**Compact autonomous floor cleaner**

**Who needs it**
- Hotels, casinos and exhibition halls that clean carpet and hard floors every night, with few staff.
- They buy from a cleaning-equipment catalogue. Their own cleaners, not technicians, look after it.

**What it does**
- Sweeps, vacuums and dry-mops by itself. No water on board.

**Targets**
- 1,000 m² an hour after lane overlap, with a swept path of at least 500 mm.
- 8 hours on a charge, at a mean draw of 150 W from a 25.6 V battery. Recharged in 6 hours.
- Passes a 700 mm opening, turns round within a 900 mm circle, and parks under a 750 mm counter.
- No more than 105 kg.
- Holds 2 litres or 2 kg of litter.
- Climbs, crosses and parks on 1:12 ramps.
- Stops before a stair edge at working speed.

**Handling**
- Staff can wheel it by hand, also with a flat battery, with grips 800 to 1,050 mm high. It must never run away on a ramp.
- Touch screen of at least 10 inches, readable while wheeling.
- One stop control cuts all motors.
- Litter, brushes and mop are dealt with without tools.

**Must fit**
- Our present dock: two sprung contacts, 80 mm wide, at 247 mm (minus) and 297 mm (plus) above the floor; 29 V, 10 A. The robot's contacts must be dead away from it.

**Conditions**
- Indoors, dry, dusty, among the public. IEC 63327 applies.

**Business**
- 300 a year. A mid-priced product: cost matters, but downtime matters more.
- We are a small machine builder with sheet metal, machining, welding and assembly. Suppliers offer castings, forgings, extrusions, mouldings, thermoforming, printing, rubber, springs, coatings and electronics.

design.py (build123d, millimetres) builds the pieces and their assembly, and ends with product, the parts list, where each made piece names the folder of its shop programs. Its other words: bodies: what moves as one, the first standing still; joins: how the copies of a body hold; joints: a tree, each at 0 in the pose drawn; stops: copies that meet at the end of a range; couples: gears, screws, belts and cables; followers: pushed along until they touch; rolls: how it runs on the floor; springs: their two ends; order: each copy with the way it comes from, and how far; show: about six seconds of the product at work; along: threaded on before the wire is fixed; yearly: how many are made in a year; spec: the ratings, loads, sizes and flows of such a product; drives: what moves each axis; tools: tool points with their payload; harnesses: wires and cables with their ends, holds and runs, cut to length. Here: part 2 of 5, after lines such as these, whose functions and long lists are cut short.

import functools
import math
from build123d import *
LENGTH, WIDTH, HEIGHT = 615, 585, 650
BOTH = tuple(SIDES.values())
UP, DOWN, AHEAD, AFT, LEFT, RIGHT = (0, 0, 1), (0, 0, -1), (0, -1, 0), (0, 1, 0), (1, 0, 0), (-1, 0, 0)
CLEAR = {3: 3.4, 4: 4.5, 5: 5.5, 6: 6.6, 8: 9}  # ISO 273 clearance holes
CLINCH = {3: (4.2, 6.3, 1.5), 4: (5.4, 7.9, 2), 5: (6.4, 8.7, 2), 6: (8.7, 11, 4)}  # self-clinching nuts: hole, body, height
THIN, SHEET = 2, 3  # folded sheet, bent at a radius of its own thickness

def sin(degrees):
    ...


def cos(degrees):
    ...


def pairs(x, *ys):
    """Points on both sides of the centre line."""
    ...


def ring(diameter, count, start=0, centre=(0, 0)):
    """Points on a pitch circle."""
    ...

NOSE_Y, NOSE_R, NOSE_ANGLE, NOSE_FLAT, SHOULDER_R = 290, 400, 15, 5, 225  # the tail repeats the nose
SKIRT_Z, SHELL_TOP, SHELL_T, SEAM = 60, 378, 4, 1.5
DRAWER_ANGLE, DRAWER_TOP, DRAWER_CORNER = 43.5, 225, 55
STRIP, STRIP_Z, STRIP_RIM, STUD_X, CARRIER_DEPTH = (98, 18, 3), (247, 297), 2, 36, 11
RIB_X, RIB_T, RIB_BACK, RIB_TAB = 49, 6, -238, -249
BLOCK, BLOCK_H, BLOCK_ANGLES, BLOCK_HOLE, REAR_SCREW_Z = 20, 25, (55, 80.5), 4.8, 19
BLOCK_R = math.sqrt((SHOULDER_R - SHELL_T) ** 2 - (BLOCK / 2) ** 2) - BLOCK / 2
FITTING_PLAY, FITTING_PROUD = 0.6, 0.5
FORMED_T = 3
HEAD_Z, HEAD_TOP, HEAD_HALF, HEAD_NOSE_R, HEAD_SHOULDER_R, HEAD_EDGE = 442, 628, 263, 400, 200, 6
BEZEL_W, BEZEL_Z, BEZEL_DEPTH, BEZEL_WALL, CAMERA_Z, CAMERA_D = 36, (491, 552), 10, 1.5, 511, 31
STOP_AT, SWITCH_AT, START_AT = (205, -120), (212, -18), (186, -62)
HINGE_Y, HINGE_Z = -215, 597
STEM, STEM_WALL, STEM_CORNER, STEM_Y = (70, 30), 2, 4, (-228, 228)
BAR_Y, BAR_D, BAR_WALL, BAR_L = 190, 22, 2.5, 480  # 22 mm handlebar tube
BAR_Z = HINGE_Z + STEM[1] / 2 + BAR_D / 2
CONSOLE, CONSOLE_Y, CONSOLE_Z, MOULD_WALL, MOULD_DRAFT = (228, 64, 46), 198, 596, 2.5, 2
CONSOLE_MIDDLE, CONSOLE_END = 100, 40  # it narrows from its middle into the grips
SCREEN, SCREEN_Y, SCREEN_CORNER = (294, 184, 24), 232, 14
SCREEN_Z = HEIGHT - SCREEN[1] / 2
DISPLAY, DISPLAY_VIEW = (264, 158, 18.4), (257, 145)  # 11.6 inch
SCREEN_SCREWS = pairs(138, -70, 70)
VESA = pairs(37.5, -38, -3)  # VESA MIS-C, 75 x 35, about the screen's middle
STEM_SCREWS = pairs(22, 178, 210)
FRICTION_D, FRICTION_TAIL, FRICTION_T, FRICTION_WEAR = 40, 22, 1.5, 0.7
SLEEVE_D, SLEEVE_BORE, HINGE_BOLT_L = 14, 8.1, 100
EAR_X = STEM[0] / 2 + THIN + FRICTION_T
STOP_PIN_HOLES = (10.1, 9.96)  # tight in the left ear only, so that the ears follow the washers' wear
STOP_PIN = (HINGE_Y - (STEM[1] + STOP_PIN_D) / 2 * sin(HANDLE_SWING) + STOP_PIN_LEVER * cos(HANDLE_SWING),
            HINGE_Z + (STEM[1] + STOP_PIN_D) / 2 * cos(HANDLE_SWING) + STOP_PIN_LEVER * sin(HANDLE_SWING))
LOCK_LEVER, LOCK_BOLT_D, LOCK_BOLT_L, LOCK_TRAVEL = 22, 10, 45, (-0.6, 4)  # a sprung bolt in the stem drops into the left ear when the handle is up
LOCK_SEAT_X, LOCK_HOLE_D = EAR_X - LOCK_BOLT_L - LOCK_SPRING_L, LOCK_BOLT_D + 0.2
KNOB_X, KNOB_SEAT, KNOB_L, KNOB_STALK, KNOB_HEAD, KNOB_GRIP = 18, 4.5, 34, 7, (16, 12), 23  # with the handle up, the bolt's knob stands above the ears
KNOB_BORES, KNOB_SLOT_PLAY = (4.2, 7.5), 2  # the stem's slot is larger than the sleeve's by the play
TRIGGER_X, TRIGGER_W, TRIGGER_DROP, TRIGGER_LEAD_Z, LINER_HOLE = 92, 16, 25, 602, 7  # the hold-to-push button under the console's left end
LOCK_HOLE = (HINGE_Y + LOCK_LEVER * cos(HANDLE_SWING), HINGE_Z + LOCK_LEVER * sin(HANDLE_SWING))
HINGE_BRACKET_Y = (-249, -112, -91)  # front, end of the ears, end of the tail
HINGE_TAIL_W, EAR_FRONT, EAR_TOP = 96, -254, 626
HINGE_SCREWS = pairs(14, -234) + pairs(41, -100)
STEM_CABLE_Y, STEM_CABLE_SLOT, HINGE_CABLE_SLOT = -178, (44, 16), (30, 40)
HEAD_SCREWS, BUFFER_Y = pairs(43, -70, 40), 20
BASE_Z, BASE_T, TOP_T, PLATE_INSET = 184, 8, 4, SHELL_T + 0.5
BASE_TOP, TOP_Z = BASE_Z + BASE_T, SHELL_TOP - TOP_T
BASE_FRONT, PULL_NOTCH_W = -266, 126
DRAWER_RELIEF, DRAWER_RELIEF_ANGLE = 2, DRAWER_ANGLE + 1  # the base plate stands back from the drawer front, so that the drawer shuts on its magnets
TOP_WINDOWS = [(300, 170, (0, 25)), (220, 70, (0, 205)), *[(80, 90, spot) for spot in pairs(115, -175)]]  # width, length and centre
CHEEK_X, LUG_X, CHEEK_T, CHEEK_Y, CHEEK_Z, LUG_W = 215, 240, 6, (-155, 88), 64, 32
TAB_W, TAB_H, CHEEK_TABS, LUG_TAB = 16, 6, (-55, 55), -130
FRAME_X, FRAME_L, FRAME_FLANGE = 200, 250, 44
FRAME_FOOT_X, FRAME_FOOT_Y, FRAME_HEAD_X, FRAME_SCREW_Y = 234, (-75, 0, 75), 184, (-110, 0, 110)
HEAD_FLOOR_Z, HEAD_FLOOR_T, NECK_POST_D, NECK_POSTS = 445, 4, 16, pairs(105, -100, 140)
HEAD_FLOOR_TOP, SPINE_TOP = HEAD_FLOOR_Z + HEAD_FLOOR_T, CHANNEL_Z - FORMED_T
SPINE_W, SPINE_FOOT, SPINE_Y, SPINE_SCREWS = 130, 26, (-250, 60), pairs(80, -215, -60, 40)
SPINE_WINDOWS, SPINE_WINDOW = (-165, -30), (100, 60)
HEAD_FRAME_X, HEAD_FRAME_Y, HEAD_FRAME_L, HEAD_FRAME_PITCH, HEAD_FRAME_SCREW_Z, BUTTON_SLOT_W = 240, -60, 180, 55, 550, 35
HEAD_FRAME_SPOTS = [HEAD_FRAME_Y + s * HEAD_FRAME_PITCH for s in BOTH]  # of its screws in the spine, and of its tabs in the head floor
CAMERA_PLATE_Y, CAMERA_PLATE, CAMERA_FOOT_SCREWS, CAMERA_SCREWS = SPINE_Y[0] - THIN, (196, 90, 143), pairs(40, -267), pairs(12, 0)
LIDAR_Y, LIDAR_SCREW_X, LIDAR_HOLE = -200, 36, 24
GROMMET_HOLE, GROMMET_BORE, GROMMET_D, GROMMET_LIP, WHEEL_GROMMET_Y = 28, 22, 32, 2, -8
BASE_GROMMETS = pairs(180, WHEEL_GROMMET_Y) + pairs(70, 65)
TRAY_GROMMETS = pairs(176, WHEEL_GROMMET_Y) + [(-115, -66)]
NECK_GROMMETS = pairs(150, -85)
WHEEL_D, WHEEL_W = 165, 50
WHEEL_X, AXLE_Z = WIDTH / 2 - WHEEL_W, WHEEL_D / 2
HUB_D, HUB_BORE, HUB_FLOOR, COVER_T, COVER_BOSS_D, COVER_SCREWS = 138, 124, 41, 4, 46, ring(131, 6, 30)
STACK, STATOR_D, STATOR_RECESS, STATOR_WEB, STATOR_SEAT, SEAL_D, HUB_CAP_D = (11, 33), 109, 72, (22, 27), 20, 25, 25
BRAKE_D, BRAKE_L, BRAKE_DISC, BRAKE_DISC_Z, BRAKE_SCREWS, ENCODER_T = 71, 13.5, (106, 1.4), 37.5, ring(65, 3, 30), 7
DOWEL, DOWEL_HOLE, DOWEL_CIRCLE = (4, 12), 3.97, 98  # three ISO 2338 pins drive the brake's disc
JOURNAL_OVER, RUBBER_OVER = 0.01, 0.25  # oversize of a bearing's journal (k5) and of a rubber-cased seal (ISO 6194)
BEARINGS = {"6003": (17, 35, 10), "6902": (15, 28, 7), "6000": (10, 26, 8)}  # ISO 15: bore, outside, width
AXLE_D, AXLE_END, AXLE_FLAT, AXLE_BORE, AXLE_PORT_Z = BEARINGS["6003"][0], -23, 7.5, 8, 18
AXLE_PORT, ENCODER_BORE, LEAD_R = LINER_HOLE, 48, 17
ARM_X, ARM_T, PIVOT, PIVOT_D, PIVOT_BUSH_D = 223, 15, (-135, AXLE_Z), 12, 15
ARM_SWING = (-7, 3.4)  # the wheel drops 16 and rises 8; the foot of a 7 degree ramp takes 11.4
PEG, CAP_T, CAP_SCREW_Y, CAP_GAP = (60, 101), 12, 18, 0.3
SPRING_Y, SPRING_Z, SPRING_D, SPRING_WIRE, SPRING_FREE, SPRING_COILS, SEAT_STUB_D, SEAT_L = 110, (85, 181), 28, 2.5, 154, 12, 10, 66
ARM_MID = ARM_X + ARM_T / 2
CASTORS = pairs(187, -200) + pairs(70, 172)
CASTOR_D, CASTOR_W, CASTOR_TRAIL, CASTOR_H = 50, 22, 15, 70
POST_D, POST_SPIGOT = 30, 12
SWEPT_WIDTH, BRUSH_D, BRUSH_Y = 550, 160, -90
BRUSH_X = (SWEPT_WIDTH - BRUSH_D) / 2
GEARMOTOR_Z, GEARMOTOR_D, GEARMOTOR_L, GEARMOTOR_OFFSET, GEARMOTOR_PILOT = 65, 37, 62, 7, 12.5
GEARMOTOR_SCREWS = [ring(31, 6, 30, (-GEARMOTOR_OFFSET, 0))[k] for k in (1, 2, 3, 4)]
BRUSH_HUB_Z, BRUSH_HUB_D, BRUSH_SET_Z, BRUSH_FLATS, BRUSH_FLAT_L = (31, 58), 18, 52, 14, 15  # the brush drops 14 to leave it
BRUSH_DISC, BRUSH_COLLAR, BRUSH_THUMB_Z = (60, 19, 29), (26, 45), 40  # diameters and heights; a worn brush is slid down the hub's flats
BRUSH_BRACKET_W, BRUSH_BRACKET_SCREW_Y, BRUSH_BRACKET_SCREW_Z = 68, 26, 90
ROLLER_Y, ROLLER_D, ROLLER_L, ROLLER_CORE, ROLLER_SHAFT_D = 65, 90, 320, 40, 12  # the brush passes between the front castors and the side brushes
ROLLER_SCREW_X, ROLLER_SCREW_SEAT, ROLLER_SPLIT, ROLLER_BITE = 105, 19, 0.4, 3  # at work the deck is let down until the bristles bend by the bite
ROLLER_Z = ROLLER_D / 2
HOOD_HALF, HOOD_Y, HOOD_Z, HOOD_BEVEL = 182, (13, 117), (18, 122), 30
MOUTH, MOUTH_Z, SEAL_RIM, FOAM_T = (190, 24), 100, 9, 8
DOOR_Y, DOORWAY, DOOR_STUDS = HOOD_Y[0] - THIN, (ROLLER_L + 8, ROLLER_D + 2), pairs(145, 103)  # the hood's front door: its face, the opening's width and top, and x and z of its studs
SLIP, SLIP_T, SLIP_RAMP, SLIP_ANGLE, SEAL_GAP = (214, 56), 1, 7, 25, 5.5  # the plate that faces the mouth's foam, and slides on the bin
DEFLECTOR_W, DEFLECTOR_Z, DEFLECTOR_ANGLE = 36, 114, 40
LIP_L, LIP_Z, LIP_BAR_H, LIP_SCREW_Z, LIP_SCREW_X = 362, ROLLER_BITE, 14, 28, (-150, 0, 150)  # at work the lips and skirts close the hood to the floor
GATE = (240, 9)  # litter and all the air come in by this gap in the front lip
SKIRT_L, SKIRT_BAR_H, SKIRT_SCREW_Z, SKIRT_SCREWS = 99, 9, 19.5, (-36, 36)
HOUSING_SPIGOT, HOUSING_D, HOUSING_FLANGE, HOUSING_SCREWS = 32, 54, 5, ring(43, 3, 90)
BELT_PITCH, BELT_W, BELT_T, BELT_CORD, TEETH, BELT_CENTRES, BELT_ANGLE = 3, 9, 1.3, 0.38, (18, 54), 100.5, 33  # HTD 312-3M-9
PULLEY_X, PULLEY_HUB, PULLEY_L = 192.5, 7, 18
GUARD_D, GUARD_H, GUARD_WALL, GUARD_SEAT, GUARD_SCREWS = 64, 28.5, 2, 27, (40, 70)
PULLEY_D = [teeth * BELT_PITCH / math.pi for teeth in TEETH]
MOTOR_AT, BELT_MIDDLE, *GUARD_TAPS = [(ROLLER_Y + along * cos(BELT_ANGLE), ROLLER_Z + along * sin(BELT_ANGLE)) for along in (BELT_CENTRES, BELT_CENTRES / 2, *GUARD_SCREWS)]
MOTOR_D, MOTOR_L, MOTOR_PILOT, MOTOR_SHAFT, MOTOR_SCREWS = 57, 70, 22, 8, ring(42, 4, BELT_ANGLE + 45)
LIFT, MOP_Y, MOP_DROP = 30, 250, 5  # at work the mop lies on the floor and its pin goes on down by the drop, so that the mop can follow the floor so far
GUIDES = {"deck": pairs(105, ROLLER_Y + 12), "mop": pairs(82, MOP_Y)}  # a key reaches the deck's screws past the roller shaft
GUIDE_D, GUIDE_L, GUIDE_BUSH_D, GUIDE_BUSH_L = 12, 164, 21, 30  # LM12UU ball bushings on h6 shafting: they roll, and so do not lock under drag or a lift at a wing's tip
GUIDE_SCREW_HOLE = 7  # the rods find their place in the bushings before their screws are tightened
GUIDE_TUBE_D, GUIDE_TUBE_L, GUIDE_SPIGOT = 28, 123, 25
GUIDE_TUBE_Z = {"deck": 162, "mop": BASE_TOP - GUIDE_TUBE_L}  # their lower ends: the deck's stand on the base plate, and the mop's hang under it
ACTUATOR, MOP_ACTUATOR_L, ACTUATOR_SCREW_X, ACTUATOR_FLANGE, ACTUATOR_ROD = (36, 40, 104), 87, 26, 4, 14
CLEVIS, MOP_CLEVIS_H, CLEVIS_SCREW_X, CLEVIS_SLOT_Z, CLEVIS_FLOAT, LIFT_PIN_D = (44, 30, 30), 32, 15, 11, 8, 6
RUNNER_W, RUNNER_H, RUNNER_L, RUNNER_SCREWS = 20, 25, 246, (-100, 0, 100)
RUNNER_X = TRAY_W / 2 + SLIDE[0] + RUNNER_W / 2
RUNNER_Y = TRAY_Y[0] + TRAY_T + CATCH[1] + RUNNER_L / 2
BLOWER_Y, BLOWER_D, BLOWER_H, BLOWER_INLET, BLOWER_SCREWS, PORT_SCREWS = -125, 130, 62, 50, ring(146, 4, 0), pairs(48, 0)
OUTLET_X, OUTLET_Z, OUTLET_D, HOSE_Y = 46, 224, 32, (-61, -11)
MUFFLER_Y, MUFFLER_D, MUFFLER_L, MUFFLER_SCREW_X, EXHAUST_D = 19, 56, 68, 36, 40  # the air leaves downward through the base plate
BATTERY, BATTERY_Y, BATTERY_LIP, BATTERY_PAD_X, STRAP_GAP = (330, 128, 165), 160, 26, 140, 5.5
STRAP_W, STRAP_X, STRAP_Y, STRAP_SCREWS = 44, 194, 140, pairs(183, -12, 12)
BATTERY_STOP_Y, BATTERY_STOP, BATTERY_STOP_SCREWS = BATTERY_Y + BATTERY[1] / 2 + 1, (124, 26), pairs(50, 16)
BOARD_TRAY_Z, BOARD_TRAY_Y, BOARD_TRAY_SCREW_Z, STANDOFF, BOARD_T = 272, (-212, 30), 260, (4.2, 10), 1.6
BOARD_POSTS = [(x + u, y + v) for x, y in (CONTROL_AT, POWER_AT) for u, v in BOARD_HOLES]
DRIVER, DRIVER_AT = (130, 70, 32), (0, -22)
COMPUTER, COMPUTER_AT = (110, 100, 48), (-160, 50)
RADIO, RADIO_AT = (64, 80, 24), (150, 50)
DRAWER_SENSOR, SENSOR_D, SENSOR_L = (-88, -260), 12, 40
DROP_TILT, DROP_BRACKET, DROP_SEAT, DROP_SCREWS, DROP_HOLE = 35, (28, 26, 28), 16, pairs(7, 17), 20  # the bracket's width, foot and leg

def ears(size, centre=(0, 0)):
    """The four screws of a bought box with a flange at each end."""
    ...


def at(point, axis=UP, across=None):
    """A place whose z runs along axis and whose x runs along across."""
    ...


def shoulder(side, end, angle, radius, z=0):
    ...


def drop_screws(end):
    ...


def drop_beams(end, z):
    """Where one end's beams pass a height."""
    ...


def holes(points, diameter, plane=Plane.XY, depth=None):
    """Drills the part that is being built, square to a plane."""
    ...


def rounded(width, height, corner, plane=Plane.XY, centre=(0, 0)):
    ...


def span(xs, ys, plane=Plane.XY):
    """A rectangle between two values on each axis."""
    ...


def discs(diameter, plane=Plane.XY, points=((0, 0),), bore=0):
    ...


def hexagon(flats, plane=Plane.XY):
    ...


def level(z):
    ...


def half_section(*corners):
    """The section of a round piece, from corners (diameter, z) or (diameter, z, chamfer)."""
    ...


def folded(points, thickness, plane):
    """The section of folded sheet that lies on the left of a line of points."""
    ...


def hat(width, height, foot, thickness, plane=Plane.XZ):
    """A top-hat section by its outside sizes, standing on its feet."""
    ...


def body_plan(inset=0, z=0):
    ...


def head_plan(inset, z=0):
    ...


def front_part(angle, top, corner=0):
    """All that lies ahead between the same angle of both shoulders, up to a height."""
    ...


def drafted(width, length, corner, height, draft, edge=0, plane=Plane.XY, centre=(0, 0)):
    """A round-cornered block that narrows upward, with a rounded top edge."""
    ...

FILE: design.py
def make_lock_knob():
    """It is slid toward the stem's middle to fold the handle."""
    (head, height), (bore, recess) = KNOB_HEAD, KNOB_BORES
    with BuildPart() as knob:
        revolve(half_section((bore, 0), (KNOB_STALK, 0, 0.3), (KNOB_STALK, KNOB_L - height - 2), (head, KNOB_L - height), (head, KNOB_L, 1.5),
                             (recess, KNOB_L), (recess, KNOB_GRIP), (bore, KNOB_GRIP)), Axis.Z)
    return knob.part


def make_trigger():
    """It clamps on the crossbar, whose axis is x; its button looks down."""
    with BuildPart() as trigger:
        extrude(discs(BAR_D + 5, Plane.YZ), TRIGGER_W / 2, both=True)
        extrude(rounded(TRIGGER_W, 20, 3), -TRIGGER_DROP)
        extrude(discs(TRIGGER_W - 2, level(-TRIGGER_DROP)), -7)
        fillet(trigger.edges().group_by(Axis.Z)[0], 2)
        holes([(0, 0)], BAR_D, Plane.YZ)
    return trigger.part


def make_stem_plug():
    with BuildPart() as plug:
        extrude(rounded(*STEM, STEM_CORNER), 1.5)
        fillet(plug.edges().group_by(Axis.Z)[-1], 1.2)
        extrude(rounded(STEM[0] - 2 * STEM_WALL + 0.6, STEM[1] - 2 * STEM_WALL + 0.6, STEM_CORNER - STEM_WALL + 0.5), -5)  # drawn smooth over its ribs
    return plug.part


def make_crossbar():
    with BuildPart() as bar:
        extrude(discs(BAR_D, Plane.YZ, bore=BAR_D - 2 * BAR_WALL), BAR_L / 2, both=True)
        holes([(0, 0)], 3, level(BAR_D / 2), 2 * BAR_WALL)
    return bar.part


def console_body(inset):
    width, depth, height = CONSOLE
    half = [(CONSOLE_MIDDLE / 2, -depth / 2), *[(width / 2, BAR_Y - CONSOLE_Y + s * CONSOLE_END / 2) for s in BOTH], (CONSOLE_MIDDLE / 2, depth / 2)]
    with BuildPart() as body:
        with BuildSketch() as plan:
            Polygon(*half, *[(-x, y) for x, y in half[::-1]], align=None)
            fillet(plan.vertices().filter_by(lambda v: abs(v.X) < CONSOLE_MIDDLE), 60)
            fillet(plan.vertices().filter_by(lambda v: abs(v.X) > CONSOLE_MIDDLE), 17)
            if inset:
                offset(amount=-inset)
        extrude(amount=height - inset, taper=MOULD_DRAFT + 1)
        fillet(body.edges().group_by(Axis.Z)[-1], 12 - inset)
    return body.part


def make_console():
    bar, bar_z, stem_top = (0, BAR_Y - CONSOLE_Y), BAR_Z - CONSOLE_Z, HINGE_Z + STEM[1] / 2 - CONSOLE_Z
    with BuildPart() as console:
        add(console_body(0))
        add(console_body(MOULD_WALL), mode=Mode.SUBTRACT)
        with BuildSketch(Plane.XZ):
            Trapezoid(STEM[0] + 2.6, stem_top + 0.2, 87, align=(Align.CENTER, Align.MIN))
        extrude(amount=CONSOLE[1], both=True, mode=Mode.SUBTRACT)
        with BuildSketch(Plane.YZ) as notch:
            with Locations((bar[1], 0)):
                Trapezoid(BAR_D + 3.6, bar_z + BAR_D / 2 + 0.3, 87, align=(Align.CENTER, Align.MIN))
            fillet(notch.vertices().group_by(Axis.Y)[-1], BAR_D / 2)
        extrude(amount=CONSOLE[0], both=True, mode=Mode.SUBTRACT)
        extrude(discs(8, level(bar_z + BAR_D / 2), [bar]), CONSOLE[2] - bar_z - BAR_D / 2 - 1, taper=-1)
        holes([bar], CLEAR[3])
    return console.part


def screen_body(inset):
    width, height, depth = SCREEN
    return drafted(width - 2 * inset, height - 2 * inset, SCREEN_CORNER - inset, depth - inset, MOULD_DRAFT, 4 - inset)


def make_screen_frame():
    with BuildPart() as frame:
        add(screen_body(0))
        add(screen_body(MOULD_WALL), mode=Mode.SUBTRACT)
        extrude(rounded(*DISPLAY_VIEW, 3, level(SCREEN[2] - 4)), 5, taper=3, mode=Mode.SUBTRACT)
        with Locations(*[(x, y, SHEET) for x, y in SCREEN_SCREWS]):
            Cone(2.9, 3.2, SCREEN[2] - SHEET - 1, align=(Align.CENTER, Align.CENTER, Align.MIN))
        extrude(discs(2.4, level(SHEET), SCREEN_SCREWS), 7.2, taper=0.6, mode=Mode.SUBTRACT)
    return frame.part


def make_screen_back():
    inset = MOULD_WALL + FITTING_PLAY
    with BuildPart() as back:
        extrude(rounded(SCREEN[0] - 2 * inset, SCREEN[1] - 2 * inset, SCREEN_CORNER - inset), SHEET)
        holes(SCREEN_SCREWS, CLEAR[3])
        holes(VESA, CLEAR[4])
        extrude(rounded(22, 14, 4, centre=(0, HINGE_Z - SCREEN_Z)), SHEET, mode=Mode.SUBTRACT)
    return back.part


def make_screen_bracket():
    """Its origin is in the middle of the screen's back."""
    top = HINGE_Z - STEM[1] / 2 - SCREEN_Z
    with BuildPart() as bracket:
        extrude(folded([(0, -48), (0, top), (-64, top)], SHEET, Plane.YZ), 46, both=True)
        holes(VESA, CLEAR[4], Plane.XZ)
        holes([(x, y - SCREEN_Y) for x, y in STEM_SCREWS], CLEAR[4])
    return bracket.part


def hinge_slot():
    """The handle's cables pass it, and the lock's knob sinks into it when the handle is folded."""
    room = KNOB_HEAD[0] / 2 + 2.5
    right, left, front, rear = -HINGE_CABLE_SLOT[0] / 2, KNOB_X + room, HINGE_Y + LOCK_LEVER - room, STEM_CABLE_Y + HINGE_CABLE_SLOT[1] / 2
    return rounded(left - right, rear - front, 10, centre=((left + right) / 2, (front + rear) / 2))


def make_hinge_bracket():
    front, ear_end, tail_end = HINGE_BRACKET_Y
    x, height = EAR_X + SHEET, EAR_TOP - SPINE_TOP
    with BuildPart() as bracket:
        extrude(folded([(-x, height), (-x, 0), (x, 0), (x, height)], SHEET, Plane.XZ.offset(-EAR_FRONT)), EAR_FRONT - ear_end)
        with BuildSketch(Plane.YZ) as ear:
            Polygon((front, 0), (ear_end, 0), (ear_end, 7 * SHEET), (HINGE_Y + LOCK_LEVER, height), (EAR_FRONT, height), (EAR_FRONT, 8 * SHEET), (front, 4 * SHEET), align=None)
            fillet(ear.vertices().filter_by_position(Axis.Y, 1, height + 1), 8)
        extrude(amount=x, both=True, mode=Mode.INTERSECT)
        extrude(span((SHEET - EAR_X + 1, EAR_X - SHEET - 1), (ear_end, tail_end)), SHEET)
        extrude(rounded(HINGE_TAIL_W, 18, 5, centre=(0, tail_end - 9)), SHEET)
        extrude(hinge_slot(), SHEET, mode=Mode.SUBTRACT)
        holes(HINGE_SCREWS, CLEAR[5])
        holes([(HINGE_Y, HINGE_Z - SPINE_TOP)], SLEEVE_BORE, Plane.YZ)
        holes([(LOCK_HOLE[0], LOCK_HOLE[1] - SPINE_TOP)], LOCK_HOLE_D, Plane.YZ.offset(EAR_X), 2 * SHEET)
        for s, size in zip(BOTH, STOP_PIN_HOLES):
            holes([(STOP_PIN[0], STOP_PIN[1] - SPINE_TOP)], size, Plane.YZ.offset(s * EAR_X), 2 * SHEET)
    return bracket.part


def make_hinge_bolt():
    with BuildPart() as bolt:
        extrude(hexagon(13), 5.3)
        extrude(discs(8), -HINGE_BOLT_L)
    return bolt.part


def hinge_leaf(thickness):
    """It sits on both of the stem's sleeves, and so turns with the stem."""
    with BuildPart() as leaf:
        with BuildSketch() as outline:
            Circle(FRICTION_D / 2)
            SlotCenterPoint((LOCK_LEVER / 2, 0), (LOCK_LEVER, 0), FRICTION_TAIL)
            fillet(outline.vertices().filter_by_position(Axis.X, 1, FRICTION_D / 2 - 1), 3)
        extrude(amount=thickness)
        holes([(0, 0), (LOCK_LEVER, 0)], SLEEVE_D + 0.3)
    return leaf.part


def make_hinge_plate():  # it backs a friction washer, and keeps it off the stem's paint
    return hinge_leaf(THIN)


def make_friction_washer():
    return hinge_leaf(FRICTION_T)


# ---------------------------------------------------------------- Chassis: all of it

def block_spots(angles=BLOCK_ANGLES, sides=BOTH, ends=BOTH):
    return [(s, e, a) for a in angles for e in ends for s in sides]


BLOCK_SCREWS = [shoulder(*spot, BLOCK_R)[:2] for spot in block_spots()]
BASE_TAPS = {
    4: pairs(RUNNER_X, *(RUNNER_Y + y for y in RUNNER_SCREWS)) + pairs(ACTUATOR_SCREW_X, ROLLER_Y, MOP_Y) + drop_screws("rear")
    + [(x, BLOWER_Y + y) for x, y in BLOWER_SCREWS + PORT_SCREWS] + [(OUTLET_X + x, y) for x, y in pairs(MUFFLER_SCREW_X, MUFFLER_Y)],
    5: [(x, STRAP_Y + y) for x, y in STRAP_SCREWS] + [(x, BATTERY_STOP_Y + y) for x, y in BATTERY_STOP_SCREWS],
    6: pairs(FRAME_FOOT_X, *FRAME_FOOT_Y),
    SENSOR_D: [DRAWER_SENSOR],
}


def tab_slots(points, thickness):
    """Slots for the tabs of upright plates that run fore and aft."""
    with BuildSketch() as slots:
        with Locations(*points):
            Rectangle(thickness + 0.25, TAB_W + 0.5)
    return slots.sketch


def make_base_plate():
    with BuildPart() as relief:
        add(front_part(DRAWER_RELIEF_ANGLE, BASE_T))
        extrude(body_plan(SHELL_T + DRAWER_RELIEF), BASE_T, dir=UP, mode=Mode.SUBTRACT)
    with BuildPart() as plate:
        extrude(body_plan(PLATE_INSET), BASE_T, dir=UP)
        add(relief.part, mode=Mode.SUBTRACT)
        extrude(rounded(PULL_NOTCH_W, 2 * (NOSE_Y + BASE_FRONT), 6, centre=(0, -NOSE_Y)), BASE_T, mode=Mode.SUBTRACT)
        for x, y in drop_beams("rear", BASE_TOP):
            extrude(rounded(DROP_HOLE, 3 * DROP_HOLE, 8, centre=(x, y + DROP_HOLE)), BASE_T, mode=Mode.SUBTRACT)
        extrude(tab_slots(pairs(CHEEK_X + CHEEK_T / 2, *CHEEK_TABS) + pairs(LUG_X + CHEEK_T / 2, LUG_TAB), CHEEK_T), BASE_T, mode=Mode.SUBTRACT)
        extrude(tab_slots(pairs(RIB_X + RIB_T / 2, RIB_TAB), RIB_T), BASE_T, mode=Mode.SUBTRACT)
        for size, points in BASE_TAPS.items():
            holes(points, size)
        holes(BLOCK_SCREWS, BLOCK_HOLE)
        holes(CASTORS, POST_SPIGOT + 0.3)
        holes(pairs(ARM_MID, SPRING_Y), SEAT_STUB_D + 0.3)
        holes(GUIDES["deck"] + GUIDES["mop"], GUIDE_SPIGOT + 0.3)
        holes([(0, ROLLER_Y)], ACTUATOR_ROD + 4)
        holes([(0, BLOWER_Y)], BLOWER_INLET)
        holes([(OUTLET_X, MUFFLER_Y)], EXHAUST_D)
        holes(BASE_GROMMETS, GROMMET_HOLE)
    return plate.part


def make_cheek():
    """Drawn in y and z, like the lug, the wheel arm and the deck's side plates."""
    lever = Vector(PEG) - Vector(PIVOT)
    peg_way = CenterArc(PIVOT, lever.length, lever.get_angle(Vector(LEFT)) + ARM_SWING[0], ARM_SWING[1] - ARM_SWING[0])
    with BuildPart() as cheek:
        with BuildSketch() as outline:
            add(span(CHEEK_Y, (CHEEK_Z, BASE_Z)))
            fillet(outline.vertices().group_by(Axis.Y)[0], 15)
            with Locations(*[(y, BASE_Z) for y in CHEEK_TABS]):
                Rectangle(TAB_W, 2 * TAB_H)
            with Locations((0, CHEEK_Z)):
                SlotOverall(2 * (AXLE_Z + 30 - CHEEK_Z), 36, rotation=90, mode=Mode.SUBTRACT)
            SlotArc(peg_way, 10.4, mode=Mode.SUBTRACT)
        extrude(amount=CHEEK_T)
        holes([PIVOT], PIVOT_D)
        holes([(BRUSH_Y + s * BRUSH_BRACKET_SCREW_Y, BRUSH_BRACKET_SCREW_Z) for s in BOTH], 4)
    return cheek.part


def make_pivot_lug():
    with BuildPart() as lug:
        with BuildSketch():
            add(span((PIVOT[0] - LUG_W / 2, PIVOT[0] + LUG_W / 2), (PIVOT[1], BASE_Z)))
            with Locations(PIVOT):
                Circle(LUG_W / 2)
            with Locations((LUG_TAB, BASE_Z)):
                Rectangle(TAB_W, 2 * TAB_H)
        extrude(amount=CHEEK_T)
        holes([PIVOT], PIVOT_D)
    return lug.part


def make_castor_post():
    top = BASE_Z - CASTOR_H
    with BuildPart() as post:
        revolve(half_section((0, 26), (8.5, 26), (8.5, 20), (10, 20), (10, 0), (POST_D, 0, 1), (POST_D, top, 0.5), (POST_SPIGOT, top), (POST_SPIGOT, top + TAB_H, 1), (0, top + TAB_H)), Axis.Z)
    return post.part


def make_side_frame():
    height = TOP_Z - BASE_TOP
    with BuildPart() as frame:
        extrude(folded([(FRAME_HEAD_X - 10, height - SHEET), (FRAME_X, height - SHEET), (FRAME_X, 0), (FRAME_X + FRAME_FLANGE, 0)], SHEET, Plane.XZ), FRAME_L / 2, both=True)
        for s in BOTH:
            extrude(rounded(80, 44, 10, Plane.YZ, (s * 55, 134)), WIDTH, mode=Mode.SUBTRACT)
            extrude(rounded(80, 32, 10, Plane.YZ, (s * 55, 38)), WIDTH, mode=Mode.SUBTRACT)
        holes([(y, BOARD_TRAY_SCREW_Z - BASE_TOP) for y in FRAME_SCREW_Y], CLEAR[4], Plane.YZ)
        holes([(FRAME_FOOT_X, y) for y in FRAME_FOOT_Y], CLEAR[6])
        holes([(FRAME_HEAD_X, y) for y in FRAME_SCREW_Y], CLINCH[4][0])
    return frame.part


def make_nose_rib():
    """It stands between the base and top plates, and takes the push of docking or of a bump from the strips and the window."""
    front, heel = CARRIER_DEPTH - NOSE_Y - FITTING_PROUD, BASE_FRONT + 2
    with BuildPart() as rib:
        with BuildSketch():
            Polygon((heel, BASE_TOP), (RIB_BACK, BASE_TOP), (RIB_BACK, TOP_Z), (front, TOP_Z), (front, DRAWER_TOP + 5), (heel, DRAWER_TOP - 15), align=None)
            with Locations((RIB_TAB, BASE_TOP)):
                Rectangle(TAB_W, 2 * TAB_H)
            with Locations((RIB_TAB, TOP_Z)):
                Rectangle(TAB_W, 2 * TOP_T - 1)
        extrude(amount=RIB_T)
    return rib.part


def make_top_plate():
    with BuildPart() as plate:
        extrude(body_plan(PLATE_INSET), TOP_T, dir=UP)
        with Locations(*[(x, y, TOP_T) for x, y in pairs(FRAME_HEAD_X, *FRAME_SCREW_Y)]):
            CounterSinkHole(CLEAR[4] / 2, 4.5, counter_sink_angle=90)
        for width, length, centre in TOP_WINDOWS:
            extrude(rounded(width, length, 20, centre=centre), TOP_T, mode=Mode.SUBTRACT)
        extrude(tab_slots(pairs(RIB_X + RIB_T / 2, RIB_TAB), RIB_T), TOP_T, mode=Mode.SUBTRACT)
        holes(NECK_POSTS, CLINCH[6][0])
        holes(NECK_GROMMETS, GROMMET_HOLE)
        holes([(0, LIDAR_Y)], LIDAR_HOLE)
        holes(pairs(LIDAR_SCREW_X, LIDAR_Y), 4)
        holes(BLOCK_SCREWS, BLOCK_HOLE)
    return plate.part


def make_neck_post():
    with BuildPart() as post:
        extrude(discs(NECK_POST_D, bore=NECK_POST_D - 8), HEAD_FLOOR_Z - SHELL_TOP)
    return post.part


def make_head_floor():
    with BuildPart() as plate:
        extrude(head_plan(FORMED_T + 1), HEAD_FLOOR_T, dir=UP)
        holes(NECK_POSTS, CLEAR[6])
        holes(NECK_GROMMETS, GROMMET_HOLE)
        holes(drop_beams("front", HEAD_FLOOR_Z + HEAD_FLOOR_T / 2), DROP_HOLE)
        extrude(tab_slots(pairs(HEAD_FRAME_X - SHEET / 2, *HEAD_FRAME_SPOTS), SHEET + 0.3), HEAD_FLOOR_T, mode=Mode.SUBTRACT)
        holes(SPINE_SCREWS + CAMERA_FOOT_SCREWS + ears(COMPUTER, COMPUTER_AT) + ears(RADIO, RADIO_AT) + drop_screws("front"), 4)
    return plate.part


def make_spine():
    height = SPINE_TOP - HEAD_FLOOR_TOP
    with BuildPart() as spine:
        extrude(hat(SPINE_W, height, SPINE_FOOT, SHEET, Plane.XZ.offset(-SPINE_Y[0])), SPINE_Y[1] - SPINE_Y[0], dir=AFT)
        for y in SPINE_WINDOWS:
            extrude(rounded(*SPINE_WINDOW, 12, Plane.YZ, (y, 50)), SPINE_W, both=True, mode=Mode.SUBTRACT)
        extrude(hinge_slot(), height, mode=Mode.SUBTRACT)
        holes(SPINE_SCREWS, CLEAR[4])
        holes(HINGE_SCREWS, CLINCH[5][0])
        holes(HEAD_SCREWS, CLINCH[4][0])
        holes([(y, HEAD_FRAME_SCREW_Z - HEAD_FLOOR_TOP) for y in HEAD_FRAME_SPOTS], CLINCH[4][0], Plane.YZ)
    return spine.part


def make_head_frame():
    """It carries one of the head's flat decks from the spine to the floor. The buttons go down through its slot with their leads on."""
    top, screw = (z - HEAD_FLOOR_TOP for z in (HEAD_TOP - FORMED_T - SHEET, HEAD_FRAME_SCREW_Z))
    inner, outer = SPINE_W / 2 + SHEET, HEAD_FRAME_X - SHEET
    start, *others = (Vector(x, y - HEAD_FRAME_Y) for x, y in (START_AT, STOP_AT, SWITCH_AT))
    with BuildPart() as frame:
        extrude(folded([(inner, screw - 10), (inner, top), (outer, top), (outer, 0)], SHEET, Plane.XZ), HEAD_FRAME_L / 2, both=True)
        with BuildSketch(Plane.YZ.offset(outer)):
            with Locations(*pairs(HEAD_FRAME_PITCH, 0)):
                Rectangle(TAB_W, 2 * HEAD_FLOOR_T - 1)
        extrude(amount=SHEET)
        extrude(rounded(2 * HEAD_FRAME_PITCH + 30, top - 55, 15, Plane.YZ.offset(outer), (0, top / 2)), SHEET, mode=Mode.SUBTRACT)
        with BuildSketch(level(top)):
            for button in others:
                SlotCenterPoint((start + button) / 2, button, BUTTON_SLOT_W)
        extrude(amount=SHEET, mode=Mode.SUBTRACT)
        holes(pairs(HEAD_FRAME_PITCH, screw), CLEAR[4], Plane.YZ.offset(inner), 2 * SHEET)
    return frame.part


def make_camera_plate():
    """It leans on the spine's end. Its horns stand on both sides of the channel, behind the hatch's rests."""
    width, height, horns = CAMERA_PLATE
    with BuildPart() as plate:
        extrude(folded([(0, height), (0, THIN), (-21, THIN)], THIN, Plane.YZ), 50, both=True)
        extrude(rounded(width, horns - 50, 5, Plane.XZ, (0, (horns + 50) / 2)), THIN, dir=AFT)
        extrude(rounded(SPINE_W + 4, 2 * (HEAD_FLOOR_TOP + horns - SPINE_TOP + 8), 5, Plane.XZ, (0, horns)), THIN, dir=AFT, mode=Mode.SUBTRACT)
        holes([(x, y - CAMERA_PLATE_Y) for x, y in CAMERA_FOOT_SCREWS], CLEAR[4])
        holes([(x, CAMERA_Z - HEAD_FLOOR_TOP) for x, _ in CAMERA_SCREWS], CLEAR[3], Plane.XZ)
        holes([(0, CAMERA_Z - HEAD_FLOOR_TOP)], 14, Plane.XZ)
    return plate.part

def make_board_tray():
    with BuildPart() as tray:
        x = FRAME_X - THIN
        extrude(folded([(-x, -22), (-x, 0), (x, 0), (x, -22)], THIN, Plane.XZ.offset(-BOARD_TRAY_Y[0])), BOARD_TRAY_Y[1] - BOARD_TRAY_Y[0], dir=AFT)
        holes([(y, BOARD_TRAY_SCREW_Z - BOARD_TRAY_Z) for y in FRAME_SCREW_Y[:2]], CLINCH[4][0], Plane.YZ)
        holes(ears(DRIVER, DRIVER_AT), CLINCH[4][0])
        holes(BOARD_POSTS, STANDOFF[0])
        holes(TRAY_GROMMETS, GROMMET_HOLE)
    return tray.part


def make_battery_tray():
    """It is open behind: with the stop off, the pack slides out from under its strap."""
    y, strap = BATTERY[1] / 2 + 2 * THIN, STRAP_Y - BATTERY_Y
    with BuildPart() as tray:
        extrude(folded([(-y, BATTERY_LIP), (-y, 0), (BATTERY[1] / 2, 0)], THIN, Plane.YZ), BATTERY[0] / 2 - 5, both=True)
        extrude(rounded(2 * STRAP_X, STRAP_W, 4, centre=(0, strap)), THIN)
        holes([(x, strap + y) for x, y in STRAP_SCREWS], CLEAR[5])
    return tray.part


def make_battery_stop():
    length, foot = BATTERY_STOP
    with BuildPart() as stop:
        extrude(folded([(0, BATTERY_LIP), (0, 0), (foot, 0)], SHEET, Plane.YZ), length / 2, both=True)
        holes(BATTERY_STOP_SCREWS, CLEAR[5])
    return stop.part


def make_sensor_bracket():
    width, foot, leg = DROP_BRACKET
    with BuildPart() as bracket:
        extrude(folded([(-leg * cos(DROP_TILT), leg * sin(DROP_TILT)), (0, 0), (foot, 0)], SHEET, Plane.YZ), width / 2, both=True)
        holes(DROP_SCREWS, CLEAR[4])
        holes([(0, -DROP_SEAT)], SENSOR_D, Plane(Rot(-DROP_TILT, 0, 0)), 2 * SHEET)
    return bracket.part


def make_battery_strap():
    with BuildPart() as strap:
        extrude(hat(BATTERY[0] + 2 * THIN + 1, BATTERY[2] + STRAP_GAP + THIN, STRAP_X - BATTERY[0] / 2 - THIN - 0.5, THIN), STRAP_W / 2, both=True)
        holes(STRAP_SCREWS, CLEAR[5])
    return strap.part


def make_battery_pad():
    with BuildPart() as pad:
        extrude(rounded(STRAP_W - 4, STRAP_W - 4, 4), FOAM_T)
    return pad.part



CAP_Z = AXLE_Z - AXLE_FLAT


def make_wheel_arm():
    sole, seat = CAP_Z + CAP_GAP, SPRING_Z[0]
    with BuildPart() as arm:
        with BuildSketch() as outline:
            Polygon((PIVOT[0], PIVOT[1] - 16), (-30, sole), (30, sole), (SPRING_Y + 16, seat - 14), (SPRING_Y + 16, seat), (SPRING_Y - 20, seat),
                    (PEG[0] + 10, PEG[1] + 11), (-30, PEG[1] + 11), (PIVOT[0], PIVOT[1] + 16), align=None)
            fillet(outline.vertices().filter_by_position(Axis.X, PEG[0], LENGTH), 3)
            with Locations(PIVOT):
                Circle(16)
            with Locations((SPRING_Y, seat)):
                RectangleRounded(15, 24, 3)
            with Locations((0, AXLE_Z - 10)):
                SlotCenterToCenter(20, AXLE_D + 0.1, rotation=90, mode=Mode.SUBTRACT)
        extrude(amount=ARM_T)
        holes([PIVOT], PIVOT_BUSH_D)
        holes([PEG], 6)
        holes(pairs(CAP_SCREW_Y, ARM_T / 2), 6, Plane.XZ.offset(-sole), 13)
        holes(pairs(CAP_SCREW_Y, ARM_T / 2), 5, Plane.XZ.offset(-sole), 17)
    return arm.part


def make_axle_cap():
    with BuildPart() as cap:
        extrude(rounded(ARM_T, 2 * CAP_SCREW_Y + 20, 3), -CAP_T)
        holes([(0, s * CAP_SCREW_Y) for s in BOTH], CLEAR[6])
    return cap.part


PIN_GRIP, LIFT_PIN_GRIP, PIN_HEAD = LUG_X + CHEEK_T - CHEEK_X + 0.8, CLEVIS[1] + 0.8, 3
CLIPS = {PIVOT_D: (9, 18.5, 1.1), LIFT_PIN_D: (5, 11, 0.7)}  # DIN 6799, by the pin's diameter: groove, outside, thickness


def grooved_pin(diameter, grip):
    groove, _, thickness = CLIPS[diameter]
    shank, head, end = diameter - 0.06, diameter + 4, grip + thickness + 0.1
    with BuildPart() as pin:
        revolve(half_section((0, -PIN_HEAD), (head, -PIN_HEAD, 0.5), (head, 0), (shank, 0), (shank, grip), (groove, grip), (groove, end), (shank, end), (shank, end + PIN_HEAD, 1), (0, end + PIN_HEAD)), Axis.Z)
    return pin.part


def make_pivot_pin():
    return grooved_pin(PIVOT_D, PIN_GRIP)


def make_spring():  # drawn as the room that its coils take
    with BuildPart() as spring:
        extrude(discs(SPRING_D, bore=SPRING_D - 2 * SPRING_WIRE), SPRING_Z[1] - SPRING_Z[0])
    return spring.part


def make_spring_seat():
    flange = BASE_Z - SPRING_Z[1]
    with BuildPart() as seat:
        revolve(half_section((0, -6), (SEAT_STUB_D, -6, 0.5), (SEAT_STUB_D, 0), (SPRING_D + 2, 0), (SPRING_D + 2, flange), (21, flange), (21, SEAT_L, 3), (0, SEAT_L)), Axis.Z)
    return seat.part


def make_axle():
    """The hub's bearing is pressed home on the step; the collar stops short of the cover's, so that the cover's screws don't load them."""
    inner, (bore, _, width) = COVER_T + BEARINGS["6003"][2] + 0.2, BEARINGS["6902"]
    shank, collar, end = AXLE_D + JOURNAL_OVER, STATOR_SEAT + 2, bore + JOURNAL_OVER
    step, tip = HUB_FLOOR, HUB_FLOOR + width - 0.5
    with BuildPart() as axle:
        revolve(half_section((0, STATOR_WEB[0]), (AXLE_BORE, STATOR_WEB[0]), (AXLE_BORE, AXLE_END), (shank, AXLE_END, 1), (shank, inner), (collar, inner), (collar, STATOR_WEB[0]),
                             (STATOR_SEAT, STATOR_WEB[0]), (STATOR_SEAT, step, 0.5), (end, step), (end, tip, 0.5), (0, tip)), Axis.Z)
        extrude(span((-AXLE_D, AXLE_D), (-AXLE_D, -AXLE_FLAT), level(ARM_X - WHEEL_X - 0.1)), ARM_T + 0.2, mode=Mode.SUBTRACT)
        holes([(0, AXLE_PORT_Z)], AXLE_PORT, Plane.XZ.offset(-collar / 2), collar / 2)  # the leads leave the stator here
    return axle.part


def bearing_seat(bearing):
    """Diameter (M7) and width of an outer ring's seat."""
    _, outside, width = BEARINGS[bearing]
    return outside - 0.01, width


def make_wheel_hub():
    seat, width = bearing_seat("6902")
    with BuildPart() as hub:
        revolve(half_section((HUB_BORE, COVER_T, 0.5), (HUB_D, COVER_T, 0.5), (HUB_D, WHEEL_W, 1), (HUB_CAP_D, WHEEL_W), (HUB_CAP_D, HUB_FLOOR + width), (seat, HUB_FLOOR + width),
                             (seat, HUB_FLOOR, 0.5), (HUB_BORE - 8, HUB_FLOOR), (HUB_BORE - 8, STACK[1]), (HUB_BORE, STACK[1])), Axis.Z)
        holes(COVER_SCREWS, 3, level(COVER_T), 8)
        holes(COVER_SCREWS, 2.5, level(COVER_T), 10)
        holes(ring(DOWEL_CIRCLE, 3), DOWEL_HOLE)
    return hub.part


def make_hub_cover():
    seat, width = bearing_seat("6003")
    spigot, top = HUB_BORE - 0.06, COVER_T + width
    with BuildPart() as cover:
        revolve(half_section((SEAL_D, 0), (HUB_D, 0, 0.5), (HUB_D, COVER_T), (spigot, COVER_T), (spigot, COVER_T + 3, 0.5), (COVER_BOSS_D, COVER_T + 3), (COVER_BOSS_D, top, 0.5),
                             (seat, top, 0.5), (seat, COVER_T), (SEAL_D, COVER_T)), Axis.Z)
        holes(COVER_SCREWS, CLEAR[3])
    return cover.part


def make_tyre():
    with BuildPart() as tyre:
        extrude(discs(WHEEL_D, bore=HUB_D - 3), WHEEL_W)  # stretched onto the hub
        fillet(tyre.edges().filter_by(GeomType.CIRCLE).group_by(SortBy.RADIUS)[-1], 9)
        for z in (14, 25, 36):
            extrude(discs(WHEEL_D + 2, level(z), bore=WHEEL_D - 5), 1.5, both=True, mode=Mode.SUBTRACT)
    return tyre.part


def make_stator():
    """27 wound teeth on a web."""
    with BuildPart() as stator:
        with BuildSketch(level(STACK[0])):
            Circle(STATOR_D / 2)
            Circle(STATOR_RECESS / 2, mode=Mode.SUBTRACT)
            with PolarLocations(STATOR_D / 2, 27, 180 / 27):
                Rectangle(26, 2, mode=Mode.SUBTRACT)
        extrude(amount=STACK[1] - STACK[0])
        with BuildSketch(level(STACK[0] - 3)):
            with PolarLocations(46, 27):
                Rectangle(11, 7)
        extrude(amount=STACK[1] - STACK[0] + 6)
        extrude(discs(STATOR_RECESS + 2, level(STATOR_WEB[0]), bore=STATOR_SEAT - 0.05), STATOR_WEB[1] - STATOR_WEB[0])
        holes([(-LEAD_R, 0)], 6)  # for the brake's leads
        holes(BRAKE_SCREWS, CLEAR[3])
    return stator.part


def make_encoder_head():
    """The stator's recess centres it, and the brake's screws clock it to the teeth."""
    with BuildPart() as head:
        add(make_ring(ENCODER_BORE, STATOR_RECESS - 0.1, ENCODER_T))
        holes(BRAKE_SCREWS, CLEAR[3])
    return head.part


def make_brake_coil():
    """Magnet, armature and end plate come as one, with the disc between them and the air gap set."""
    with BuildPart() as coil:
        extrude(discs(BRAKE_D, level(STATOR_WEB[1]), bore=STATOR_SEAT + 0.1), BRAKE_L)
        extrude(discs(BRAKE_D, level(BRAKE_DISC_Z - 0.1), bore=BRAKE_D / 2), BRAKE_DISC[1] + 0.2, mode=Mode.SUBTRACT)
        holes(BRAKE_SCREWS, 3, level(STATOR_WEB[1]), 6)
    return coil.part


def make_brake_disc():
    with BuildPart() as disc:
        with BuildSketch():
            add(discs(BRAKE_DISC[0], bore=BRAKE_D / 2 + 1))
            with PolarLocations(DOWEL_CIRCLE / 2 + DOWEL[0], 3):
                SlotCenterToCenter(2 * DOWEL[0], DOWEL[0] + 0.1, mode=Mode.SUBTRACT)
        extrude(amount=BRAKE_DISC[1])
    return disc.part


def make_ring(bore, outside, length):
    """A bought ring: bearing race, magnet ring, seal, encoder or brake part."""
    with BuildPart() as part:
        extrude(discs(outside, bore=bore), length)
    return part.part


def make_race(bearing, outer):
    bore, outside, width = BEARINGS[bearing]
    split_d = bore + 0.32 * (outside - bore)
    return make_ring(split_d + 0.4, outside, width) if outer else make_ring(bore, split_d, width)


def make_stepped(*steps, bore=0):
    """A bought round part, from steps (diameter, from, to)."""
    with BuildPart() as part:
        for diameter, low, high in steps:
            extrude(discs(diameter, level(low), bore=bore), high - low)
    return part.part


# ---------------------------------------------------------------- Castors (bought)

def make_castor_stem():
    with BuildPart() as stem:
        extrude(hexagon(19, level(CASTOR_H)), -5)
        add(make_stepped((10, CASTOR_H, CASTOR_H + 15), (12, 57, CASTOR_H - 5), (24, 54, 57)))
    return stem.part


def make_castor_fork():
    axle = (CASTOR_TRAIL, CASTOR_D / 2)
    with BuildPart() as fork:
        with BuildSketch(Plane.YZ) as legs:
            Polygon((-12, 58), (axle[0] - 7, axle[1] - 7), (axle[0] + 8, axle[1] - 7), (axle[0] + 8, axle[1] + 10), (12, 58), align=None)
            fillet(legs.vertices().group_by(Axis.Y)[0], 5)
        extrude(amount=CASTOR_W / 2 + 3, both=True)
        extrude(span((-CASTOR_W / 2 - 0.3, CASTOR_W / 2 + 0.3), (-CASTOR_D, CASTOR_D)), CASTOR_H, mode=Mode.SUBTRACT)
        extrude(discs(38, level(57.1), bore=12.2), CASTOR_H - 5 - 57.2)
        extrude(discs(6, Plane.YZ, [axle]), CASTOR_W / 2 + 3, both=True)
        for s in BOTH:
            extrude(hexagon(10, Plane(at((s * (CASTOR_W / 2 + 3), *axle), (s, 0, 0)))), 4)
    return fork.part


def make_castor_wheel():
    with BuildPart() as wheel:
        extrude(discs(CASTOR_D, bore=6.1), CASTOR_W / 2, both=True)
        fillet(wheel.edges().filter_by(GeomType.CIRCLE).group_by(SortBy.RADIUS)[-1], 5)
    return wheel.part


# ---------------------------------------------------------------- Side brushes

def make_brush_bracket():
    """Its origin is on the brush's axis, in the motor's face."""
    wall = CHEEK_X - BRUSH_X
    with BuildPart() as bracket:
        extrude(folded([(-28, -SHEET), (wall, -SHEET), (wall, BRUSH_BRACKET_SCREW_Z - GEARMOTOR_Z + 9)], SHEET, Plane.XZ), BRUSH_BRACKET_W / 2, both=True)
        fillet(bracket.edges().filter_by(Axis.Z).group_by(Axis.X)[0], 10)
        holes([(0, 0)], GEARMOTOR_PILOT)
        holes(GEARMOTOR_SCREWS, CLEAR[3])
        holes(pairs(BRUSH_BRACKET_SCREW_Y, BRUSH_BRACKET_SCREW_Z - GEARMOTOR_Z), CLEAR[4], Plane.YZ)
    return bracket.part


def make_gearmotor():
    with BuildPart() as motor:
        extrude(discs(GEARMOTOR_D, points=[(-GEARMOTOR_OFFSET, 0)]), 26)
        extrude(discs(GEARMOTOR_D - 3, points=[(-GEARMOTOR_OFFSET, 0)]), GEARMOTOR_L)
        extrude(discs(12), -5)
        holes([(0, 0)], 6.1, depth=8)
        extrude(discs(9, level(8)), 4, mode=Mode.SUBTRACT)
        holes(GEARMOTOR_SCREWS, 3, depth=7)
    return motor.part


def make_motor_shaft(diameter, length, flat):
    """The output of a bought motor, with a flat on its +x side; the motor's face is z = 0."""
    with BuildPart() as shaft:
        add(make_stepped((diameter, -length, 8.1), (diameter + 2.8, 8.1, 11.9)))
        extrude(span((diameter / 2 - 0.5, diameter), (-diameter, diameter), level(-length)), flat, mode=Mode.SUBTRACT)
    return shaft.part


def make_brush_hub():
    height = BRUSH_HUB_Z[1] - BRUSH_HUB_Z[0]
    with BuildPart() as hub:
        revolve(half_section((6, 0), (BRUSH_HUB_D, 0, 0.5), (BRUSH_HUB_D, height, 0.5), (6, height)), Axis.Z)
        for s in BOTH:
            extrude(span((s * BRUSH_FLATS / 2, s * BRUSH_HUB_D), (-BRUSH_HUB_D, BRUSH_HUB_D)), BRUSH_FLAT_L, mode=Mode.SUBTRACT)
        holes([(0, BRUSH_SET_Z - BRUSH_HUB_Z[0])], 4, Plane.YZ.offset(BRUSH_HUB_D / 2), BRUSH_HUB_D / 2)
    return hub.part


def make_side_brush():
    """Its origin is on the floor, on which the tufts' ends lie bent: free, they reach 5 mm lower."""
    (disc, low, high), (collar, top) = BRUSH_DISC, BRUSH_COLLAR
    knee, tip, tuft = BRUSH_D / 2 - 12, BRUSH_D / 2 - 0.1, 3
    with BuildPart() as bristles:  # each tuft is one solid
        extrude(folded([(disc / 2 - 6, low + 3), (knee, 0), (tip, 0)], tuft, Plane.XZ), tuft / 2 + 0.5, both=True)
    with BuildPart() as brush:
        revolve(half_section((0, low), (disc, low, 2), (disc, high, 3), (collar, high), (collar, top, 1), (0, top)), Axis.Z)
        with BuildSketch():
            Circle(BRUSH_HUB_D / 2 + 0.1)
            Rectangle(BRUSH_FLATS + 0.1, 2 * BRUSH_HUB_D, mode=Mode.INTERSECT)
        extrude(amount=top, mode=Mode.SUBTRACT)
        holes([(0, BRUSH_THUMB_Z)], 4, Plane.YZ.offset(collar / 2), collar / 2)
        with PolarLocations(0, 18):
            add(bristles.part)
    return brush.part


# ---------------------------------------------------------------- Roller deck

def make_hood():
    (front, rear), (low, top) = HOOD_Y, HOOD_Z
    with BuildPart() as hood:
        extrude(folded([(rear, low), (rear, top - HOOD_BEVEL), (rear - HOOD_BEVEL, top), (front, top), (front, low)], THIN, Plane.YZ), HOOD_HALF, both=True)
        extrude(rounded(MOUTH[0], 2 * MOUTH_Z + MOUTH[1], 6, Plane.XZ), ROLLER_Y, dir=AFT, mode=Mode.SUBTRACT)
        extrude(rounded(DOORWAY[0], 2 * DOORWAY[1], 3, Plane.XZ), ROLLER_Y, dir=AFT, mode=Mode.SUBTRACT)
        holes(DOOR_STUDS, 5, Plane.XZ, ROLLER_Y)
        holes([(x, LIP_SCREW_Z) for x in LIP_SCREW_X], CLINCH[3][0], Plane.XZ)
        holes(GUIDES["deck"], GUIDE_SCREW_HOLE)
        holes(pairs(CLEVIS_SCREW_X, ROLLER_Y), CLINCH[4][0])
    return hood.part


def make_hood_door():
    """Drawn in x and z. With the drawer out, it comes off by two knurled nuts, with its lip and seal, and bares the brush."""
    low, top = HOOD_Z
    with BuildPart() as door:
        extrude(rounded(LIP_L, top - low, 4, centre=(0, (low + top) / 2)), THIN)
        extrude(rounded(*MOUTH, 6, centre=(0, MOUTH_Z)), THIN, mode=Mode.SUBTRACT)
        holes(DOOR_STUDS, CLEAR[5])
        holes([(x, LIP_SCREW_Z) for x in LIP_SCREW_X], CLINCH[3][0])
    return door.part


def make_deflector():
    """It turns the litter that the roller throws up the hood's front wall ahead, through the mouth."""
    with BuildPart() as deflector:
        extrude(span((-HOOD_HALF, HOOD_HALF), (0, DEFLECTOR_W)), THIN)
    return deflector.part


def deck_side(driven):
    (front, rear), (low, top) = HOOD_Y, HOOD_Z
    with BuildPart() as plate:
        with BuildSketch() as outline:
            add(span((front - 4, rear + 4), (low - 3, top + 4)))
            fillet(outline.vertices(), 3)
            if driven:
                SlotCenterPoint(BELT_MIDDLE, MOTOR_AT, GUARD_D)
                with Locations(MOTOR_AT):  # slots along the belt, to tension it
                    SlotCenterToCenter(4, MOTOR_PILOT + 0.3, rotation=BELT_ANGLE, mode=Mode.SUBTRACT)
                    with Locations(*MOTOR_SCREWS):
                        SlotCenterToCenter(4, CLEAR[4], rotation=BELT_ANGLE, mode=Mode.SUBTRACT)
        extrude(amount=SHEET)
        holes([(ROLLER_Y, ROLLER_Z)], HOUSING_SPIGOT + 0.25)
        holes([(ROLLER_Y + y, ROLLER_Z + z) for y, z in HOUSING_SCREWS] + [(ROLLER_Y + y, SKIRT_SCREW_Z) for y in SKIRT_SCREWS], 3)
        if driven:
            holes(GUARD_TAPS, 3)
    return plate.part


def make_drive_side_plate():
    return deck_side(True)


def make_idle_side_plate():
    return deck_side(False)


def make_bearing_housing():
    seat, width = bearing_seat("6000")
    floor = width - SHEET
    with BuildPart() as housing:
        revolve(half_section((seat, -SHEET, 0.5), (HOUSING_SPIGOT, -SHEET, 0.5), (HOUSING_SPIGOT, 0), (HOUSING_D, 0), (HOUSING_D, HOUSING_FLANGE, 0.5), (HOUSING_SPIGOT, HOUSING_FLANGE),
                             (HOUSING_SPIGOT, floor + 2, 0.5), (seat - 4, floor + 2), (seat - 4, floor), (seat, floor)), Axis.Z)
        holes(HOUSING_SCREWS, CLEAR[3])
    return housing.part


def make_roller_shaft():
    bore, _, width = BEARINGS["6000"]
    journal, low, high = bore + JOURNAL_OVER, -HOOD_HALF - width - 1, PULLEY_X + PULLEY_L
    idle = 0.6 - HOOD_HALF  # this shoulder stands clear of its bearing, for the scatter of the welded hood
    with BuildPart() as shaft:
        revolve(half_section((0, low), (journal, low, 0.5), (journal, idle), (ROLLER_SHAFT_D, idle), (ROLLER_SHAFT_D, HOOD_HALF), (journal, HOOD_HALF), (journal, high, 0.5), (0, high)), Axis.Z)
        extrude(span((bore / 2 - 0.5, journal), (-journal, journal), level(PULLEY_X)), PULLEY_L, mode=Mode.SUBTRACT)
        holes([(0, s * ROLLER_SCREW_X) for s in BOTH], CLEAR[4], Plane.XZ)
    return shaft.part


def make_brush_half(side):
    """Two halves clamp the shaft by thumb screws, and come out ahead through the hood's door and the drawer's bay. The ends of their chevron rows run ahead, and lead the litter to the middle."""
    screws = [(0, s * ROLLER_SCREW_X) for s in BOTH]
    with BuildSketch() as rows:  # each row of tufts is one solid
        Circle(ROLLER_CORE / 2 - 2)
        with PolarLocations(ROLLER_D / 4, 6):
            Rectangle(ROLLER_D / 2 - 0.2, 5)
    with BuildPart() as brush:
        add(Solid.extrude_linear_with_rotation(rows.sketch.face(), (0, 0, 0), (0, 0, ROLLER_L / 2 - 2.5), -90))
        mirror(about=Plane.XY)
        extrude(discs(ROLLER_CORE), ROLLER_L / 2, both=True)
        holes([(0, 0)], ROLLER_SHAFT_D)
        split(bisect_by=Plane((0, side * ROLLER_SPLIT / 2, 0), z_dir=(0, side, 0)))
        if side > 0:
            holes(screws, 4, Plane.XZ)
        else:
            holes(screws, CLEAR[4], Plane.XZ)
            extrude(discs(10, Plane.XZ.offset(ROLLER_SCREW_SEAT), screws), ROLLER_CORE, mode=Mode.SUBTRACT)
    return brush.part


def make_pulley(diameter, bore):  # pulleys and belt are toothed, and drawn smooth over the tips
    with BuildPart() as pulley:
        add(make_stepped((bore + 12, 0, PULLEY_HUB), (diameter - 2 * BELT_CORD, PULLEY_HUB, PULLEY_L), (diameter + 4, PULLEY_HUB, PULLEY_HUB + 0.7), (diameter + 4, PULLEY_L - 0.7, PULLEY_L), bore=bore))
        holes([(0, PULLEY_HUB / 2)], 4, Plane.YZ.offset(bore), bore)
    return pulley.part


def make_belt():
    def loop(grow):
        small, large = (d / 2 + grow for d in PULLEY_D)
        wrap = math.degrees(math.acos((large - small) / BELT_CENTRES))
        a, b = (large * cos(wrap), large * sin(wrap)), (BELT_CENTRES + small * cos(wrap), small * sin(wrap))
        with BuildSketch() as sketch:
            with BuildLine():
                ThreePointArc(a, (-large, 0), (a[0], -a[1]))
                ThreePointArc(b, (BELT_CENTRES + small, 0), (b[0], -b[1]))
                for s in BOTH:
                    Line((a[0], s * a[1]), (b[0], s * b[1]))
            make_face()
        return sketch.sketch

    with BuildPart() as belt:
        extrude(loop(BELT_T - BELT_CORD), BELT_W, dir=UP)
        extrude(loop(-BELT_CORD), BELT_W, dir=UP, mode=Mode.SUBTRACT)
    return belt.part


def make_belt_cover():
    screws = [(distance, 0) for distance in GUARD_SCREWS]
    with BuildPart() as cover:
        with BuildSketch():
            SlotCenterPoint((BELT_CENTRES / 2, 0), (0, 0), GUARD_D)
        extrude(amount=GUARD_H)
        fillet(cover.edges().group_by(Axis.Z)[-1], GUARD_WALL)
        with BuildSketch():
            SlotCenterPoint((BELT_CENTRES / 2, 0), (0, 0), GUARD_D - 2 * GUARD_WALL)
            add(discs(10, points=screws), mode=Mode.SUBTRACT)
        extrude(amount=GUARD_H - GUARD_WALL, mode=Mode.SUBTRACT)
        extrude(discs(6.5, level(GUARD_SEAT), screws), GUARD_H, mode=Mode.SUBTRACT)
        holes(screws, CLEAR[3])
    return cover.part


def make_roller_motor():
    with BuildPart() as motor:
        add(make_stepped((MOTOR_D, 0, MOTOR_L), (MOTOR_PILOT, -2, 0)))
        chamfer(motor.edges().group_by(Axis.Z)[-1], 2)
        holes([(0, 0)], MOTOR_SHAFT + 0.1, depth=8)
        extrude(discs(MOTOR_SHAFT + 3, level(8)), 4, mode=Mode.SUBTRACT)
        holes([(-y, z) for y, z in MOTOR_SCREWS], 4, depth=8)
    return motor.part


def lip_strip(drop, length=LIP_L, bar=LIP_BAR_H, screws=LIP_SCREW_X):
    """A strip that reaches this far below its screws."""
    height = drop + bar / 2
    with BuildPart() as strip:
        extrude(rounded(length, height, 2, centre=(0, height / 2 - drop)), THIN)
        holes([(x, 0) for x in screws], CLEAR[3])
    return strip.part


def make_front_lip():
    with BuildPart() as lip:
        add(make_rear_lip())
        extrude(rounded(GATE[0], 2 * GATE[1], 4, centre=(0, LIP_Z - LIP_SCREW_Z)), THIN, mode=Mode.SUBTRACT)
    return lip.part


def make_rear_lip():
    return lip_strip(LIP_SCREW_Z - LIP_Z)


def make_lip_bar():
    return lip_strip(LIP_BAR_H / 2)


def make_side_skirt():
    return lip_strip(SKIRT_SCREW_Z - LIP_Z, SKIRT_L, SKIRT_BAR_H, SKIRT_SCREWS)


def make_skirt_bar():
    return lip_strip(SKIRT_BAR_H / 2, SKIRT_L, SKIRT_BAR_H, SKIRT_SCREWS)


def make_mouth_seal():
    with BuildPart() as frame:
        extrude(rounded(MOUTH[0] + 2 * SEAL_RIM, MOUTH[1] + 2 * SEAL_RIM, 6 + SEAL_RIM), FOAM_T)
        extrude(rounded(*MOUTH, 6), FOAM_T, mode=Mode.SUBTRACT)
    return frame.part


def make_slip_plate():
    """It carries the foam over the bin's inlet as the deck moves. Its edges are bent back as lead-ins; its face is z = 0."""
    half, reach, rise = SLIP[1] / 2, SLIP_RAMP * cos(SLIP_ANGLE), SLIP_RAMP * sin(SLIP_ANGLE)
    with BuildPart() as plate:
        extrude(folded([(-half - reach, rise), (-half, 0), (half, 0), (half + reach, rise)], SLIP_T, Plane.YZ), SLIP[0] / 2, both=True)
        extrude(rounded(*MOUTH, 6), SLIP_T, mode=Mode.SUBTRACT)
    return plate.part


# ---------------------------------------------------------------- Lifts and mop

def make_guide_rod():
    with BuildPart() as rod:
        revolve(half_section((0, 18), (5, 18), (5, 14), (6, 14), (6, 0), (GUIDE_D, 0, 0.3), (GUIDE_D, GUIDE_L, 1), (0, GUIDE_L)), Axis.Z)
    return rod.part


def guide_tube(spigot):
    """Its shoulder is z = 0."""
    foot = spigot - GUIDE_TUBE_L
    with BuildPart() as tube:
        revolve(half_section((GUIDE_BUSH_D, foot, 0.4), (GUIDE_TUBE_D, foot, 1), (GUIDE_TUBE_D, 0), (GUIDE_SPIGOT, 0), (GUIDE_SPIGOT, spigot, 0.5), (GUIDE_BUSH_D, spigot, 0.4)), Axis.Z)
    return tube.part


def make_guide_tube():
    return guide_tube(BASE_TOP - GUIDE_TUBE_Z["deck"])


def make_mop_guide_tube():
    return guide_tube(BASE_T)


def make_guide_bush():  # drawn to its cage, without balls and wipers
    return make_ring(GUIDE_D + 0.1, GUIDE_BUSH_D - 0.02, GUIDE_BUSH_L)
